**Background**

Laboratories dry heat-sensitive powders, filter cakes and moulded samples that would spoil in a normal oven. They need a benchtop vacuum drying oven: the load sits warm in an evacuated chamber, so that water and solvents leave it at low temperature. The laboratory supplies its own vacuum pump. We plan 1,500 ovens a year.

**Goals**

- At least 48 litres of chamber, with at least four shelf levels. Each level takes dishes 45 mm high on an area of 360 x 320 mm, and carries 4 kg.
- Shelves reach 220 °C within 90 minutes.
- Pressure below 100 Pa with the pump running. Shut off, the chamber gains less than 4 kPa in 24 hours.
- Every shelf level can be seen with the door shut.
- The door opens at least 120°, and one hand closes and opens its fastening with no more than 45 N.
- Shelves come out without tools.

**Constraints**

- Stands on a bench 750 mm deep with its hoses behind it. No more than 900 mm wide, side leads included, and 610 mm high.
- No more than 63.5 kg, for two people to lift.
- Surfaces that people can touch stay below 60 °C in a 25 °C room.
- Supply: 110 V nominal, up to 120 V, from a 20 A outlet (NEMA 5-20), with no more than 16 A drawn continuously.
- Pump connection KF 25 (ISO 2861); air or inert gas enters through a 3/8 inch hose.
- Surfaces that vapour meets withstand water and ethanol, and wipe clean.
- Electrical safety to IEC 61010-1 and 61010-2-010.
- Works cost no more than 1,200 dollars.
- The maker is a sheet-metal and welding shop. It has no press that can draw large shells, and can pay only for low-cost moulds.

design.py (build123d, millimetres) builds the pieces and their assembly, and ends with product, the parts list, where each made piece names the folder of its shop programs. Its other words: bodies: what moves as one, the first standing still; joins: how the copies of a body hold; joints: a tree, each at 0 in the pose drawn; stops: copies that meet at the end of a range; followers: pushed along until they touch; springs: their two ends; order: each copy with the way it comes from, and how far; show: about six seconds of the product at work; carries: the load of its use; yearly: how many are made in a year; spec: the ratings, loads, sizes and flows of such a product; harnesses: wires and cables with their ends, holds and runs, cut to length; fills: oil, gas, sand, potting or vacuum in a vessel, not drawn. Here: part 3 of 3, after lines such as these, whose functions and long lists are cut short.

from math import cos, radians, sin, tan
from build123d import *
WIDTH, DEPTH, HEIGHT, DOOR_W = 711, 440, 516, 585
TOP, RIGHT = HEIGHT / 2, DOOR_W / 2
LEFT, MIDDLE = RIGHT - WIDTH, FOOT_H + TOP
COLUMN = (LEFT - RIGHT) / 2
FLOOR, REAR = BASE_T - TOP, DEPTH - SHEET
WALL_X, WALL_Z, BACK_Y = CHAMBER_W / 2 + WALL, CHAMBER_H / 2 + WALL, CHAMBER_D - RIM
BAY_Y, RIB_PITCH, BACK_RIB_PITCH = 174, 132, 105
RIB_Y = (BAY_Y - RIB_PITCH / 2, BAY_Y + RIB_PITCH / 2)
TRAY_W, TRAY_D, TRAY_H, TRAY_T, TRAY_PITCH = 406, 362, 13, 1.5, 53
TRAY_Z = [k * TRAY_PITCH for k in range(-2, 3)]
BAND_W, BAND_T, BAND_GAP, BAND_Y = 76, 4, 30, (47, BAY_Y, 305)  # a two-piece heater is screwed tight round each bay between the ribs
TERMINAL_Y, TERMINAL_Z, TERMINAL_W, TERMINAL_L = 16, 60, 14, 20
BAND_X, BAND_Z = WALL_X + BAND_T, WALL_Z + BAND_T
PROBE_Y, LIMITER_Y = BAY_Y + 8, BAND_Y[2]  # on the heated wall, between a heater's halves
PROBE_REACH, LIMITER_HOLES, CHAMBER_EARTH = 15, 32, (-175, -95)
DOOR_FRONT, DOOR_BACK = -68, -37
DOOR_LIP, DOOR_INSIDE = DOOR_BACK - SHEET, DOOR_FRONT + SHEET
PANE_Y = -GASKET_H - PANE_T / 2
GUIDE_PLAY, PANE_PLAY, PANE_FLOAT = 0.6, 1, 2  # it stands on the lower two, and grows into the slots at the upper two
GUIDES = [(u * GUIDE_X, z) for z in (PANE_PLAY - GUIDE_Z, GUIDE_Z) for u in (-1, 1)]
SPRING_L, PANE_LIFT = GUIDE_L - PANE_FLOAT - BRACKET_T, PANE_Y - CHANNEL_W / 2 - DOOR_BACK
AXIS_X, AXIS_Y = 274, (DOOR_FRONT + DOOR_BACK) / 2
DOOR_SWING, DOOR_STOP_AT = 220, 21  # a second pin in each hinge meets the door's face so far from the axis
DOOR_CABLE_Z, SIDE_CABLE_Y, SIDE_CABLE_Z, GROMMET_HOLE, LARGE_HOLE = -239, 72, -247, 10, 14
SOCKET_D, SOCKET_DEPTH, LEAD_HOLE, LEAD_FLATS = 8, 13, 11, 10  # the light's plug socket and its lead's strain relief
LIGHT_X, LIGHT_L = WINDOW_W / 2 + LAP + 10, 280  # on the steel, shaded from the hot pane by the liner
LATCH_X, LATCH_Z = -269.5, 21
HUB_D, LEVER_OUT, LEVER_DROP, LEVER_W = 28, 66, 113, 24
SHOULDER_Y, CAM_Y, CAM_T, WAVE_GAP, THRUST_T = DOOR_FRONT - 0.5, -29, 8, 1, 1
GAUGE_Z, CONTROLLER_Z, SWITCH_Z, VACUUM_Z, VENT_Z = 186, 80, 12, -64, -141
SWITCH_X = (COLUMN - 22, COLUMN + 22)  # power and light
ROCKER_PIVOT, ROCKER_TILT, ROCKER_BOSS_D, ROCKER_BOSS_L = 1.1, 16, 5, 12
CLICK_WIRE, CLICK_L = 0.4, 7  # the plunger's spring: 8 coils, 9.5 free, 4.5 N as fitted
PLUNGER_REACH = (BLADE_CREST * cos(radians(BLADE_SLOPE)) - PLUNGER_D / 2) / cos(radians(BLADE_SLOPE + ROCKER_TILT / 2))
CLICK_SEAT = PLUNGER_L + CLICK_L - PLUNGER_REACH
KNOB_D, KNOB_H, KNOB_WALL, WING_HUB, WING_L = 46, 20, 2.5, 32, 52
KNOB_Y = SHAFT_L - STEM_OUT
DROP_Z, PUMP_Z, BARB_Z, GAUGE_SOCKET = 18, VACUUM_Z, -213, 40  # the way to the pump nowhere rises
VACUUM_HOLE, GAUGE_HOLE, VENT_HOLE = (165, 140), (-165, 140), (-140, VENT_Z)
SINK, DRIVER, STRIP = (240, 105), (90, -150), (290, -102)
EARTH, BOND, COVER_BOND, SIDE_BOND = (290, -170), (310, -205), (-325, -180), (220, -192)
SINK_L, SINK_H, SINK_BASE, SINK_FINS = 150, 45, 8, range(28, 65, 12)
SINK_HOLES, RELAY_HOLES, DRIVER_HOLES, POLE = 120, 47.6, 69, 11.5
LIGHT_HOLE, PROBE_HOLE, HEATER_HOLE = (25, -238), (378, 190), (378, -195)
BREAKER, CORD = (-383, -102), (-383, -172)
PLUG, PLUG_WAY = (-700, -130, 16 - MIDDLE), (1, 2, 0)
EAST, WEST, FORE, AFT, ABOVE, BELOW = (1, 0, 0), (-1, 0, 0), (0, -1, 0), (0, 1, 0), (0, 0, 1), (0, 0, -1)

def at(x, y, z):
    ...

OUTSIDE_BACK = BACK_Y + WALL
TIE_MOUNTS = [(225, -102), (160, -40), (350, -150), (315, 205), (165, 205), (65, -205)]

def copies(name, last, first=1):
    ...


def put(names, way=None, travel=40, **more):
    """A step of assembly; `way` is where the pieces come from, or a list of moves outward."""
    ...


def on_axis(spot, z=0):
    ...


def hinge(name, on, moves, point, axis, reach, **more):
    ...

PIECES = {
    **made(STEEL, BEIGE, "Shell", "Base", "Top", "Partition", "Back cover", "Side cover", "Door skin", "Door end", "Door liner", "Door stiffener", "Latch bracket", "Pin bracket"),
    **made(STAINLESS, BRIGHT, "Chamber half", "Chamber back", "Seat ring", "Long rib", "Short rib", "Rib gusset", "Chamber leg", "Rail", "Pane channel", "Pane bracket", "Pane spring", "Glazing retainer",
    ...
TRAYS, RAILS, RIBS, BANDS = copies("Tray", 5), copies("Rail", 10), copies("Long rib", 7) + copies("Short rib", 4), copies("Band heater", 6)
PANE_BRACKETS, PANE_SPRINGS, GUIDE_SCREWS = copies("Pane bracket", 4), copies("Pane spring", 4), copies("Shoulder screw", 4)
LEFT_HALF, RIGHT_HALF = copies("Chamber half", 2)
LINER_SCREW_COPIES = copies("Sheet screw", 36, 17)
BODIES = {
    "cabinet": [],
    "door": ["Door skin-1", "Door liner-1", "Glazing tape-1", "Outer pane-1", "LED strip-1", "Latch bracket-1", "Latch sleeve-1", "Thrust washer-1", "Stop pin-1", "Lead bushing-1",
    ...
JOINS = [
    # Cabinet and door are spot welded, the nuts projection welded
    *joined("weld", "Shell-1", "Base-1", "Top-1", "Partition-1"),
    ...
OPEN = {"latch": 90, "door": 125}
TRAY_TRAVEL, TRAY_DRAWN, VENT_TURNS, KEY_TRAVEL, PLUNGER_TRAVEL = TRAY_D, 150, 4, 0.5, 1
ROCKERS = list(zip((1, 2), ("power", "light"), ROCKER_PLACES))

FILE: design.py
JOINTS = [
    hinge("door", "cabinet", "door", at(AXIS_X, AXIS_Y, 0), ABOVE, [0, DOOR_SWING], after={"latch": 90}, holds_by="hand"),
    hinge("latch", "door", "lever", at(LATCH_X, CAM_Y, LATCH_Z), FORE, [0, 90], holds_by=["Wave washer-1", "Hook cam-1"]),
    # The springs lay the pane flat on the gasket, follow it under vacuum, and let it lift at 17 mbar of overpressure
    {"name": "pane", "type": "slide", "on": "door", "moves": "pane", "at": at(0, PANE_Y, 0), "axis": FORE, "range": [-PANE_FLOAT, PANE_LIFT], "after": OPEN},
    hinge("vacuum", "cabinet", "vacuum knob", at(COLUMN, 0, VACUUM_Z), FORE, [0, 90], holds_by=["Vacuum valve-1", "Vacuum valve stem-1"]),
    {"name": "vent", "type": "screw", "on": "cabinet", "moves": "vent knob", "at": at(COLUMN, 0, VENT_Z), "axis": FORE, "pitch": 1, "range": [0, 360 * VENT_TURNS],
     "holds_by": ["Vent valve-1", "Vent valve stem-1"]},
    hinge("gauge", "cabinet", "pointer", at(COLUMN, 0, GAUGE_Z), FORE, [0, 270], holds_by="load"),
    {"name": "key", "type": "slide", "on": "cabinet", "moves": "key", "at": at(COLUMN, 0, CONTROLLER_Z), "axis": AFT, "range": [0, KEY_TRAVEL]},
    *[hinge(name, "cabinet", f"{name} rocker", on_axis(spot), WEST, [0, ROCKER_TILT], holds_by=[f"Switch plunger-{n}", f"Switch blade-{n}"]) for n, name, spot in ROCKERS],
    *[{"name": f"{name} plunger", "type": "slide", "on": f"{name} rocker", "moves": f"{name} plunger", "at": on_axis(spot, -PLUNGER_REACH), "axis": list(spot.z_axis.direction),
       "range": [0, PLUNGER_TRAVEL]} for _, name, spot in ROCKERS],
    *[{"name": f"tray {n}", "type": "slide", "on": "cabinet", "moves": tray, "at": at(0, BAY_Y, z), "axis": FORE, "range": [0, TRAY_TRAVEL], "after": OPEN, "comes_out": True, "lifts_off": True}
      for n, (tray, z) in enumerate(zip(TRAYS, TRAY_Z), 1)],
]

ORDER = [
    {"group": "cabinet", "steps": [
        {"group": "base", "steps": [put("Base-1"), put(copies("Weld nut M6", 2), AFT)]},
        {"group": "top", "steps": [put("Top-1"), put(copies("Weld nut M6", 4, 3), AFT)]},
        {"group": "partition", "steps": [put("Partition-1"), put("Pin bracket-1", EAST), put("Weld nut M8-1", AFT), put(["Earth stud-2", "Earth stud-3"], WEST)]},
        put("Shell-1"), put("@base", BELOW, 60), put("@partition", ABOVE, 560), put("@top", ABOVE, 60)]},
    put("@cabinet"),
    put(copies("Foot stud", 2) + copies("Foot", 2), BELOW), put(copies("Foot nut", 2), ABOVE),
    put(["Grommet-1", "Grommet-2", "Large grommet-1"], WEST),
    put("Top insulation-1", [[0, 8, 0], [0, 0, -25], [0, 450, 0]]), put("Partition insulation-1", [[70, 0, 0], [0, 450, 0]]),
    put(["Heat sink-1", "LED driver-1", "Terminal strip-1", *copies("Tie mount", len(TIE_MOUNTS))], WEST, 150),
    put(copies("Sheet screw", 38, 37) + copies("Long sheet screw", 4), WEST, 150), put("Relay-1", WEST, 150), put(copies("Screw M4", 2), WEST, 150),
    put(["Nut M5-3", "Nut M5-5"], WEST, 150),
    put("Light socket-1", EAST), put("Thin nut M8-1", WEST, 20),
    put("Side insulation-1", [[-40, 0, 0], [0, 450, 0]]), put("Floor insulation-1", [[0, 0, 40], [0, 450, 0]]),
    put(["Gauge-1", "Gauge dial-1", "Gauge pointer-1", "Gauge window-1"], FORE, 70), put("Gauge clamp-1", AFT, 60), put("Thin nut M12-2", AFT), put("Union nut 6-2", AFT),
    put(["Controller-1", "Controller display-1", "Controller key-1"], FORE, 100), put("Controller clamp-1", AFT, 100),
    {"group": "chamber", "steps": [
        put(LEFT_HALF), put(RIGHT_HALF, EAST), put(RAILS, FORE, 400), put(["Seat ring-1", "Seat ring-3"], FORE), put(["Seat ring-2", "Seat ring-4"], FORE), put("Chamber back-1", AFT),
        put(RIBS[:2], BELOW), put(RIBS[2:4], ABOVE), put(RIBS[4:7], AFT), put(RIBS[7:9], WEST), put(RIBS[9:], EAST),
        put(copies("Rib gusset", 8), BELOW, 100), put(copies("Rib gusset", 16, 9), ABOVE, 100), put(copies("Weld stud", 3), WEST), put("Earth stud-1", AFT),
        {"group": "left leg", "steps": [put("Chamber leg-1"), put(copies("Weld nut M6", 6, 5), ABOVE)]}, put("@left leg", WEST),
        {"group": "right leg", "steps": [put("Chamber leg-2"), put(copies("Weld nut M6", 8, 7), ABOVE)]}, put("@right leg", EAST),
        put(["Vent line-1", "Vacuum line-1", "Gauge line-1"], AFT, 400),
        put(["Vacuum valve-1", "Vacuum valve stem-1"], BELOW), put(["Vent valve-1", "Vent valve stem-1"], FORE),
        put(BANDS[:3], BELOW, 260), put(BANDS[3:], ABOVE, 220), put(copies("Screw M5", 12), ABOVE, 220), put(copies("Nut M5", 29, 18), BELOW, 260),
        put("Nut M5-1", AFT), put(["Thermal cut-out-1", "Probe-1"], WEST), put(copies("Nut M5", 13, 11), WEST), put("Nut M5-2", AFT)]},
    # The chamber slides in on its legs, and the soft wool gives way to it
    put("@chamber", AFT, 500), put(copies("Screw M6", 8, 5), BELOW),
    put(copies("Foot stud", 4, 3) + copies("Foot", 4, 3), BELOW), put(copies("Foot nut", 4, 3), [[0, 0, 24], [0, 60, 0]]),
    put(copies("Thin nut M16", 2), FORE, 70),
    {"group": "vacuum knob", "steps": [put("Knob bush-1"), put("Vacuum knob-1", FORE)]}, put("@vacuum knob", FORE),
    {"group": "vent knob", "steps": [put("Knob bush-2"), put("Vent knob-1", FORE)]}, put("@vent knob", FORE), put(copies("Set screw", 2), ABOVE, 25),
    put("Pump line-1", AFT, 450), put("Barb line-1", [[0, 0, -20], [0, 450, 0]]),
    put([copy for name in PIECES if name.startswith("Switch") for copy in copies(name, 2)], FORE),
    put(["Union nut 10-1", "Union nut 6-1"], AFT),  # tightened through the side hatch, once the back is on
    {"group": "back", "steps": [
        put("Back cover-1"), put("Earth stud-4", FORE), put("Nut M5-7", FORE), put("Circuit breaker-1", FORE), put("Thin nut M12-3", AFT),
        put(["Pump port-1", "Vent barb-1"], AFT), put(["Thin nut M16-3", "Thin nut M12-1"], FORE), put("Back insulation-1", FORE)]},
    put("@back", AFT, 60), put(copies("Sheet screw", 10), AFT),
    put("Cord bushing-1", AFT), put(["Mains plug-1", "Mains plug pins-1"], WEST),
    put("Gasket-1", FORE), put(TRAYS, FORE, 400), put("Lock nut-1", FORE), put("Latch pin-1", FORE, 60),
    {"group": "bottom hinge", "steps": [put("Bottom hinge-1"), put(copies("Hinge pin", 2), BELOW)]}, put("@bottom hinge", FORE), put(copies("Screw M6", 2), FORE),
    {"group": "door", "steps": [
        put("Door skin-1"), put("Latch bracket-1", ABOVE, 300), put("Stop pin-1", AFT, 60), put(copies("Weld stud", 7, 4), AFT),
        {"group": "door bottom", "steps": [put("Door end-1"), put("Hinge block-1", ABOVE)]}, put("@door bottom", BELOW),
        {"group": "door top", "steps": [put("Door end-2"), put("Hinge block-2", BELOW)]}, put("@door top", ABOVE),
        put("Hinge bush-1", BELOW), put("Hinge bush-2", ABOVE), put("Latch sleeve-1", FORE, 60), put("Glazing tape-1", AFT), put("Outer pane-1", AFT),
        {"group": "lower retainer", "steps": [put("Glazing retainer-1"), put("Glazing pad-1", FORE)]}, put("@lower retainer", AFT),
        {"group": "upper retainer", "steps": [put("Glazing retainer-2"), put("Glazing pad-2", FORE)]}, put("@upper retainer", AFT), put(copies("Nut M5", 17, 14), AFT),
        put("Lead bushing-1", EAST), put("LED strip-1", AFT, 60),
        {"group": "liner", "steps": [put("Door liner-1"), put(copies("Door stiffener", 2), FORE), put(copies("Weld nut M6", 12, 9), FORE)]}, put("@liner", AFT), put(LINER_SCREW_COPIES, AFT),
        {"group": "pane", "steps": [
            put("Sealing pane-1"), put("Edge strip-1", BELOW), put("Edge strip-2", ABOVE),
            {"group": "bottom channel", "steps": [put("Pane channel-1"), put(PANE_BRACKETS[:2], BELOW)]}, put("@bottom channel", BELOW),
            {"group": "top channel", "steps": [put("Pane channel-2"), put(PANE_BRACKETS[2:], ABOVE)]}, put("@top channel", ABOVE)]},
        put(PANE_SPRINGS, AFT), put("@pane", AFT), put(GUIDE_SCREWS, AFT)]},
    put("@door", ABOVE, 30, turn={"at": at(AXIS_X, AXIS_Y, 0), "axis": ABOVE, "angle": 90}),
    {"group": "top hinge", "steps": [put("Top hinge-1"), put(copies("Hinge pin", 4, 3), ABOVE)]}, put("@top hinge", ABOVE),
    put(copies("Screw M6", 4, 3), [[0, -14, 0], [80, 0, 0]]),
    *[put(washer, [[0, 1, 0], [-60, 0, 0]]) for washer in ("Thrust washer-1", "Wave washer-1")],
    put("Hook cam-1", [[-70, 0, 0]], turn={"at": at(LATCH_X, CAM_Y, LATCH_Z), "axis": FORE, "angle": 90}),
    {"group": "lever", "steps": [put("Spindle-1"), put("Lever core-1", BELOW, 120), put("Lever-1", FORE)]}, put("@lever", FORE, 80),
    put("Cam washer-1", [[0, 12, 0], [0, 0, -300]]), put("Cam nut-1", [[0, 10, 0], [0, 0, -300]]),
    put(["Nut M5-4", "Nut M5-6"], [[-20, 0, 0], [0, 0, 15], [-130, 0, 0]]), put("Nut M5-8", [[0, -60, 0], [-120, 0, 0]]),
    # The outer nut is backed off again for the earth wire's ring
    {"group": "side", "steps": [put("Side cover-1"), put("Earth stud-5", EAST), put("Nut M5-9", EAST), put("Nut M5-10", EAST)]}, put("@side", WEST), put(copies("Sheet screw", 16, 11), WEST),
]


def end(copy, by, point, out, **more):
    return {"on": copy, "by": by, "at": at(*point), "out": list(out), **more}


def pins(copy, by, out, **points):
    """Several wire ends side by side on one unit."""
    middle = [sum(axis) / len(points) for axis in zip(*points.values())]
    return end(copy, by, middle, out, pins={name: at(*point) for name, point in points.items()})


def tie(n, along, bundle):
    return {"tie": f"Tie mount-{n}", "at": at(-RIGHT - 4.6 - bundle / 2, *TIE_MOUNTS[n - 1]), "along": list(along)}


def poles(side, *names):
    """The terminal strip's poles from below: N from the cord, L switched, L past the cut-out, L past the relay, N switched."""
    return pins("Terminal strip-1", "ferrule", (0, side, 0), **{name: (-RIGHT - 4.3, STRIP[0] + side * 10.5, STRIP[1] + (POLES.index(name) - 2) * POLE) for name in names})


def tabs(n, **rows):
    """A switch's tabs, each named with its side and its row."""
    return pins(f"Switch-{n}", "spade 6.3", AFT, **{name: (SWITCH_X[n - 1] + side * 5.5, 26, SWITCH_Z + row * 10) for name, (side, row) in rows.items()})


def controller(side, **rows):
    return pins("Controller-1", "ferrule", AFT, **{name: (COLUMN + side * 29, 81, CONTROLLER_Z + (row - 3.5) * 7) for name, row in rows.items()})


def relay(side, *names):
    return pins("Relay-1", "ferrule", (0, 0, side), **{name: (-RIGHT - SINK_BASE - 18, SINK[0] + u * 12.7, SINK[1] + side * 18.3) for name, u in zip(names, (-1, 1))})


def pair(copy, by, point, out):
    return end(copy, by, point, out, row=list(AFT), pitch=5)


def band_block(n, side):
    """The lower or upper side of the terminal block of a heater's half."""
    v = -1 if n <= len(BAND_Y) else 1
    return pair(f"Band heater-{n}", "screw", (-BAND_X - 7, BAND_Y[(n - 1) % len(BAND_Y)] + v * TERMINAL_Y, v * TERMINAL_Z + side * TERMINAL_L / 2), (0, 0, side))


def riser(y):
    """From the duct in the jacket's lower corner, up the wall."""
    return at(-226, y + 8, -170), at(-229, y, -120)


POLES = ["N", "L1", "L2", "L3", "N1"]
AMPS, DUCT_X, DUCT_Z = 13.6, -222, 196
CORD_Z, LATER = 4.6 - MIDDLE, {"after": "Screw M6-8"}
HARNESSES = [
    {"name": "Mains cord", "after": "Mains plug-1",
     "ends": {"plug": end("Mains plug-1", "mould", tuple(Vector(PLUG) + Vector(PLUG_WAY).normalized() * 46), PLUG_WAY),
              "jacket": {"by": "strip", "at": at(CORD[0], DEPTH - 25, CORD[1]), "along": list(FORE)},
              "breaker": end("Circuit breaker-1", "spade 6.3", (BREAKER[0], REAR - 39, BREAKER[1] - 9), FORE), "strip": poles(1, "N"),
              "earth": end("Earth stud-2", "ring M5", (-RIGHT - 6, *EARTH), AFT, row=list(WEST))},
     "holds": {"clamp": {"by": "Cord bushing-1", "at": at(CORD[0], DEPTH, CORD[1]), "along": list(FORE)}},
     "runs": [["plug", 920, at(-627, 0, CORD_Z), at(-574, 102, CORD_Z), at(-520, 400, CORD_Z), at(-460, 560, -250), "clamp", 25, "jacket"],
              ["jacket", 95, "breaker"], ["jacket", 170, at(-375, 370, -165), at(-320, 335, -125), "strip"], ["jacket", 175, at(-370, 360, -172), "earth"]],
     "cables": [{"kind": "3x2.08 mains cable", "d": 9.2, "from": "plug", "to": "jacket",
                 "cores": [["L", "1", "1", "black", AMPS], ["N", "2", "2", "white", AMPS], ["PE", "3", "3", "green", 0]]}],
     "wires": [["L", "jacket.1", "breaker.1", "AWG14 black", AMPS], ["N", "jacket.2", "strip.N", "AWG14 white", AMPS], ["PE", "jacket.3", "earth.1", "AWG14 green", 0]]},
    {"name": "Column", "after": "Mains plug-1",
     "ends": {"breaker": end("Circuit breaker-1", "spade 6.3", (BREAKER[0], REAR - 39, BREAKER[1] + 9), FORE), "strip": poles(-1, *POLES),
              "power": tabs(1, L0=(-1, 0), N=(1, 0), L1=(-1, 1), N1=(1, 1)), "light": tabs(2, L1=(-1, 0), N1=(1, 0)),
              "relay": relay(-1, "L2", "L3"), "supply": controller(-1, L1=0, N1=1)},
     "holds": {"t1": tie(1, FORE, 12), "t2": tie(2, ABOVE, 12)},
     "runs": [["strip", 52, "t1", 120, "t2", 190, at(-320, 140, -10), at(-370, 100, -15), "power"], ["breaker", 215, at(-340, 290, -95), "t1"],
              ["t2", 160, at(-325, 110, 12), "light"], ["t2", 180, at(-320, 215, -15), at(-318, 240, 30), "relay"], {"via": ["t2", 205, at(-330, 160, 35), at(-384, 130, 55), "supply"], "cover": "ties"}],
     "wires": [["L0", "breaker.1", "power.L0", "AWG14 silicone black", AMPS], ["N", "strip.N", "power.N", "AWG14 silicone white", AMPS],
               ["L1", "power.L1", "strip.L1", "AWG14 silicone black", AMPS], ["N1", "power.N1", "strip.N1", "AWG14 silicone white", AMPS],
               ["L2", "strip.L2", "relay.L2", "AWG14 silicone red", AMPS], ["L3", "relay.L3", "strip.L3", "AWG14 silicone red", AMPS],
               ["L1", "strip.L1", "supply.L1", "AWG18 black", 0.2], ["N1", "strip.N1", "supply.N1", "AWG18 white", 0.2],
               ["L1", "supply.L1", "light.L1", "AWG18 black", 0.1], ["N1", "supply.N1", "light.N1", "AWG18 white", 0.1]]},
    {"name": "Driver leads", "after": "Mains plug-1",
     "ends": {"light": tabs(2, L4=(-1, 1), N4=(1, 1)), "driver": pair("LED driver-1", "screw", (-RIGHT - 14, DRIVER[0], DRIVER[1] + 30), ABOVE)},
     "runs": [["light", 190, at(-315, 80, 10), "driver"]],
     "wires": [["L4", "light.L4", "driver.1", "AWG18 brown", 0.1], ["N4", "light.N4", "driver.2", "AWG18 blue", 0.1]]},
    # These are dressed on the chamber, and connected once that is bolted in
    {"name": "Signals", "after": "Nut M5-13",
     "ends": {"controller": {**controller(1, A=3, B=4, C=5, plus=6, minus=7), **LATER}, "relay": {**relay(1, "plus", "minus"), **LATER},
              "probe": end("Probe-1", "lead", (-WALL_X - 9.5, PROBE_Y - PROBE_REACH, 6), ABOVE)},
     "holds": {"t4": {**tie(4, FORE, 4), **LATER}, "t5": {**tie(5, FORE, 5), **LATER}},
     "runs": [["probe", 548, at(-232, 163, 60), at(-231, 163, 130), at(-226, 178, 180), at(DUCT_X, RIB_Y[1], DUCT_Z), at(-212, 340, DUCT_Z), at(-235, *PROBE_HOLE), at(-270, *PROBE_HOLE), at(-305, *PROBE_HOLE), "t4"],
              ["t4", 155, "t5", 160, "controller"], ["relay", 142, at(-318, 235, 185), "t5"]],
     "cables": [{"kind": "3x0.14 glass braid cable", "d": 3, "from": "probe", "to": "controller",
                 "cores": [["RTD A", "1", "A", "white", 0.001], ["RTD B", "2", "B", "red", 0.001], ["RTD C", "3", "C", "red", 0.001]]}],
     "wires": [["SSR+", "controller.plus", "relay.plus", "AWG22 red", 0.02], ["SSR-", "controller.minus", "relay.minus", "AWG22 blue", 0.02]]},
    {"name": "Heaters", "after": "Nut M5-13",
     "ends": {"strip": {**poles(1, *POLES[1:]), **LATER}, "limit": pair("Thermal cut-out-1", "lead", (-WALL_X - 12, LIMITER_Y, -8), BELOW),
              "front": band_block(1, -1), "middle": band_block(2, -1), "rear": band_block(3, -1),
              "chamber": end("Earth stud-1", "ring M5", (CHAMBER_EARTH[0], OUTSIDE_BACK + 6, CHAMBER_EARTH[1]), BELOW, row=list(AFT)),
              "earth": end("Earth stud-3", "ring M5", (-RIGHT - 6, *BOND), AFT, row=list(WEST), **LATER)},
     "holds": {"t3": {**tie(3, BELOW, 7), **LATER}, "hole": {"by": "Large grommet-1", "at": at(-RIGHT, *HEATER_HOLE), "along": list(EAST), **LATER},
               "corner": {"at": at(-236, *HEATER_HOLE), "along": list(EAST)},
               "b3": {"at": at(-214, 345, -DUCT_Z), "along": list(FORE)}, "b2": {"at": at(DUCT_X, 210, -DUCT_Z), "along": list(FORE)}},
     "runs": [["strip", 80, "t3", 63, "hole", 59, "corner", 43, "b3", 140, at(DUCT_X, RIB_Y[1], -DUCT_Z), "b2", 285, at(DUCT_X, RIB_Y[0], -DUCT_Z), *riser(BAND_Y[0] - TERMINAL_Y), "front"],
              ["b2", 155, *riser(BAND_Y[1] - TERMINAL_Y), "middle"], ["b3", 160, *riser(BAND_Y[2] - TERMINAL_Y), "rear"],
              ["b3", 215, at(-226, LIMITER_Y + 18, -172), at(-233, LIMITER_Y + 14, -125), at(-233, LIMITER_Y + 12, -55), "limit"], ["corner", 120, "chamber"], ["hole", 70, "earth"]],
     "wires": [["L1", "strip.L1", "limit.1", "AWG12 glass braid black", AMPS], ["L2", "limit.2", "strip.L2", "AWG12 glass braid red", AMPS],
               *[[net, f"strip.{net}", f"{band}.{n}", "AWG18 glass braid white", AMPS / 3] for band in ("front", "middle", "rear") for n, net in ((1, "L3"), (2, "N1"))],
               ["PE", "earth.1", "chamber.1", "AWG14 glass braid green-yellow", 0]]},
    *[{"name": f"Heater link {n}", "after": "Nut M5-13", "ends": {"lower": band_block(n, 1), "upper": band_block(n + 3, -1)},
       "runs": [["lower", 114, at(-234, y, 0), "upper"]],
       "wires": [[net, f"lower.{pin}", f"upper.{pin}", "AWG18 glass braid white", AMPS / 6] for pin, net in ((1, "L3"), (2, "N1"))]} for n, y in enumerate(BAND_Y, 1)],
    {"name": "Cover bond", "after": "Mains plug-1",
     "ends": {"frame": end("Earth stud-3", "ring M5", (-RIGHT - 6.2, *BOND), BELOW, row=list(WEST)),
              "cover": end("Earth stud-4", "ring M5", (COVER_BOND[0], REAR - 6, COVER_BOND[1]), BELOW, row=list(FORE)),
              "side": end("Earth stud-5", "ring M5", (LEFT + 6, *SIDE_BOND), BELOW, row=list(EAST))},
     "runs": [["frame", 180, at(-320, 370, -245), "cover"], ["frame", 220, at(-330, 270, -248), at(-380, 200, -245), "side"]],
     "wires": [["PE", "frame.1", f"{cover}.1", "AWG14 green-yellow", 0] for cover in ("cover", "side")]},
    # Only the isolated 12 V enters the door, which needs no earth
    {"name": "Light feed", "after": "Thin nut M8-1",  # laid before the wool covers it
     "ends": {"driver": pair("LED driver-1", "screw", (-RIGHT - 14, DRIVER[0], DRIVER[1] - 30), BELOW),
              "socket": end("Light socket-1", "solder", (RIGHT - SOCKET_DEPTH + 2, SIDE_CABLE_Y - 3.25, SIDE_CABLE_Z), FORE, row=list(ABOVE), pitch=3)},
     "holds": {"t6": tie(6, FORE, 3)},
     "runs": [["driver", 55, "t6", 710, at(-305, *LIGHT_HOLE), at(-280, *LIGHT_HOLE), at(-255, 17, -250), at(255, 17, -250), at(278, 35, -249), "socket"]],
     "wires": [["+12V", "driver.1", "socket.1", "AWG22 silicone red", 0.25], ["0V", "driver.2", "socket.2", "AWG22 silicone black", 0.25]]},
    {"name": "Door light", "after": "LED strip-1",  # laid before the liner, and plugged in once the door hangs
     "ends": {"plug": end("Light socket-1", "barrel", (RIGHT + 2, SIDE_CABLE_Y, SIDE_CABLE_Z), EAST, after="Screw M6-4"),
              "strip": end("LED strip-1", "solder", (LIGHT_X, DOOR_INSIDE + 3, -LIGHT_L / 2), BELOW, row=list(EAST), pitch=4)},
     "holds": {"door": {"by": "Lead bushing-1", "at": at(RIGHT, AXIS_Y, DOOR_CABLE_Z), "along": list(WEST)}},
     "runs": [{"via": ["plug", 245, at(355, 76, -240), at(380, 45, -230), at(378, 0, -234), at(350, -42, -236), "door"], "cover": "spiral"},
              ["door", 160, at(245, -56, -233), at(216, -61, -200), "strip"]],
     "cables": [{"kind": "2x0.25 silicone cable", "d": 4.2, "from": "plug", "to": "strip", "cores": [["+12V", "1", "1", "red", 0.25], ["0V", "2", "2", "black", 0.25]]}]},
]


def act(name, joint, grip, point, by, *curve):
    return {"act": name, "joint": joint, "from": curve[0][0], "to": curve[-1][0], "grip": grip, "at": at(*point), "hold": "Shell-1", "by": by, "curve": [list(p) for p in curve], "source": "worked"}


GRIP, VENT_GRIP = (LATCH_X, SHOULDER_Y - LEVER_OUT + 12, LATCH_Z - 95), (COLUMN, KNOB_Y - KNOB_H / 2, VENT_Z)
TRAY_GRIP = (0, BACK_Y - TRAY_D + TRAY_T, TRAY_H - 3)
AJAR = 0.8  # the gasket already lifts the pane on the hinge side; the hook draws the door in from here
SEAL_FORCES = [["Gasket-1", "Sealing pane-1"], *PANE_SPRINGS]
LATCH_FORCES = [["Hook cam-1", "Latch pin-1"], *SEAL_FORCES, "Wave washer-1"]
HINGE_FORCES = [["Hinge bush-1", "Hinge pin-1"], ["Hinge bush-2", "Hinge pin-3"]]
TRAY_FORCES = [["Tray-3", "Rail-3"], ["Tray-3", "Rail-8"]]
ACTS = [
    act("vent open", "vent", "Vent knob-1", VENT_GRIP, ["seat and packing of the bought valve"], (0, 450), (20, 150), (720, 150)),
    act("lid latch", "latch", "Lever-1", GRIP, LATCH_FORCES, (0, 16), (12, 19), (16, 11), (45, 6), (90, 5)),
    act("door", "door", "Lever-1", GRIP, HINGE_FORCES + ["suction and cling of the gasket"], (AJAR, 15), (2, 2), (125, 1.5)),
    act("drawer", "tray 3", "Tray-3", TRAY_GRIP, TRAY_FORCES, (0, 4), (5, 3), (TRAY_DRAWN, 3)),
    act("tray push in", "tray 3", "Tray-3", TRAY_GRIP, TRAY_FORCES, (TRAY_DRAWN, 3), (5, 3), (0, 4)),
    act("door close", "door", "Lever-1", GRIP, HINGE_FORCES + SEAL_FORCES, (125, 1.5), (4, 1.5), (2, 3), (1.5, 15), (AJAR, 18)),
    act("lid latch close", "latch", "Lever-1", GRIP, LATCH_FORCES, (90, 4), (80, 4), (45, 11), (40, 23), (16, 26), (14, 19), (0, 16)),
    act("vent shut", "vent", "Vent knob-1", VENT_GRIP, ["seat and packing of the bought valve"], (720, 150), (20, 150), (0, 500)),
    act("vacuum valve open", "vacuum", "Vacuum knob-1", (COLUMN, KNOB_Y - KNOB_H / 2, VACUUM_Z), ["seats of the bought valve"], (0, 600), (10, 400), (90, 400)),
    act("switch on", "power", "Switch rocker-1", (SWITCH_X[0], -4.5, SWITCH_Z + 10), ["Switch spring-1", ["Switch plunger-1", "Switch blade-1"]], (0, 4.6), (5, 4.6), (8, 1), (11, -2.2), (ROCKER_TILT, -2.4)),
    act("key press", "key", "Controller key-1", (COLUMN - 22.5, -12, CONTROLLER_Z - 25), ["dome of the bought controller"], (0, 0), (0.3, 2.5), (0.4, 1.5), (KEY_TRAVEL, 3)),
]
SPEC = {
    "size": [None, None, 552], "volts": 110, "watts": 1500, "range_c": [20, 260],
    "grams": 63500,  # the aim; the ribbed chamber makes this one a fifth heavier
    "mates": [["Pump port-1", "KF 25"]],
    "wetted": [LEFT_HALF, RIGHT_HALF, "Chamber back-1", "Rail-1", "Tray-1", "Gasket-1", "Sealing pane-1", "Vacuum line-1", "Pump line-1", "Pump port-1"], "meets": ["water", "ethanol"],
    "hot": dict.fromkeys(BANDS, 330),  # at the end of a warm-up to 260 C
    "flows": [{"of": "air", "bar": 1, "in": at(VACUUM_HOLE[0], BACK_Y + 5, VACUUM_HOLE[1]), "out": at(COLUMN, DEPTH + 10, PUMP_Z), "open": {"vacuum": 90}, "shut": {"vacuum": 0}, "bore": 7},
              {"of": "air", "bar": 1, "in": at(COLUMN, DEPTH + 20, BARB_Z), "out": at(VENT_HOLE[0], BACK_Y + 5, VENT_HOLE[1]), "open": {"vent": 360 * VENT_TURNS}, "shut": {"vent": 0}, "bore": 2}],
    "loads": [{"joint": "latch", "newtons": 60}],
    "acts": ACTS,
}

product = {
    "name": "Vacuum drying oven",
    "yearly": 1500,
    "pieces": PIECES,
    "bodies": BODIES,
    "joins": JOINS,
    "joints": JOINTS,
    "stops": [{"joint": "latch", "at": end, "between": ["Hook cam-1", "Stop pin-1"]} for end in (0, 90)] + [
        {"joint": "door", "at": 0, "between": ["Sealing pane-1", "Gasket-1"]}, {"joint": "door", "at": DOOR_SWING, "between": ["Door skin-1", "Hinge pin-2"]},
        {"joint": "pane", "at": -PANE_FLOAT, "between": ["Pane bracket-3", "Shoulder screw-3"]}, {"joint": "pane", "at": PANE_LIFT, "between": ["Pane channel-2", "Door liner-1"]},
        *[{"joint": name, "at": end, "between": [f"Switch rocker-{n}", f"Switch-{n}"]} for n, name, _ in ROCKERS for end in (0, ROCKER_TILT)],
        *[{"joint": f"tray {n}", "at": 0, "between": [tray, "Chamber back-1"]} for n, tray in enumerate(TRAYS, 1)]],
    "springs": [{"copy": copy, "from": ["door", at(x, DOOR_BACK, z)], "to": ["pane", at(x, DOOR_BACK + SPRING_L, z)]} for copy, (x, z) in zip(PANE_SPRINGS, GUIDES)] + [
        {"copy": f"Switch spring-{n}", "from": [f"{name} rocker", on_axis(spot, CLICK_SEAT)], "to": [f"{name} plunger", on_axis(spot, CLICK_SEAT - CLICK_L)]} for n, name, spot in ROCKERS],
    "followers": [{"joint": f"{name} plunger", "between": [f"Switch plunger-{n}", f"Switch blade-{n}"], "toward": -1} for n, name, _ in ROCKERS],
    "order": ORDER,
    "harnesses": HARNESSES,
    "show": [{"move": {"latch": 90}, "seconds": 0.6}, {"move": {"door": 125}, "seconds": 1}, {"move": {"tray 3": TRAY_DRAWN}, "seconds": 0.6}, {"move": {"tray 3": 0}, "seconds": 0.6},
             {"move": {"door": 0}, "seconds": 1}, {"move": {"latch": 0}, "seconds": 0.6}, {"move": {"vacuum": 90, "gauge": 265}, "seconds": 1},
             {"move": {"power": ROCKER_TILT, "light": ROCKER_TILT}, "seconds": 0.3}, {"light": True, "seconds": 0.8}],
    "carries": [{"on": TRAYS, "newtons": 250}],
    "fills": [{"in": LEFT_HALF, "of": "vacuum", "litres": 54}],
    "spec": SPEC,
}
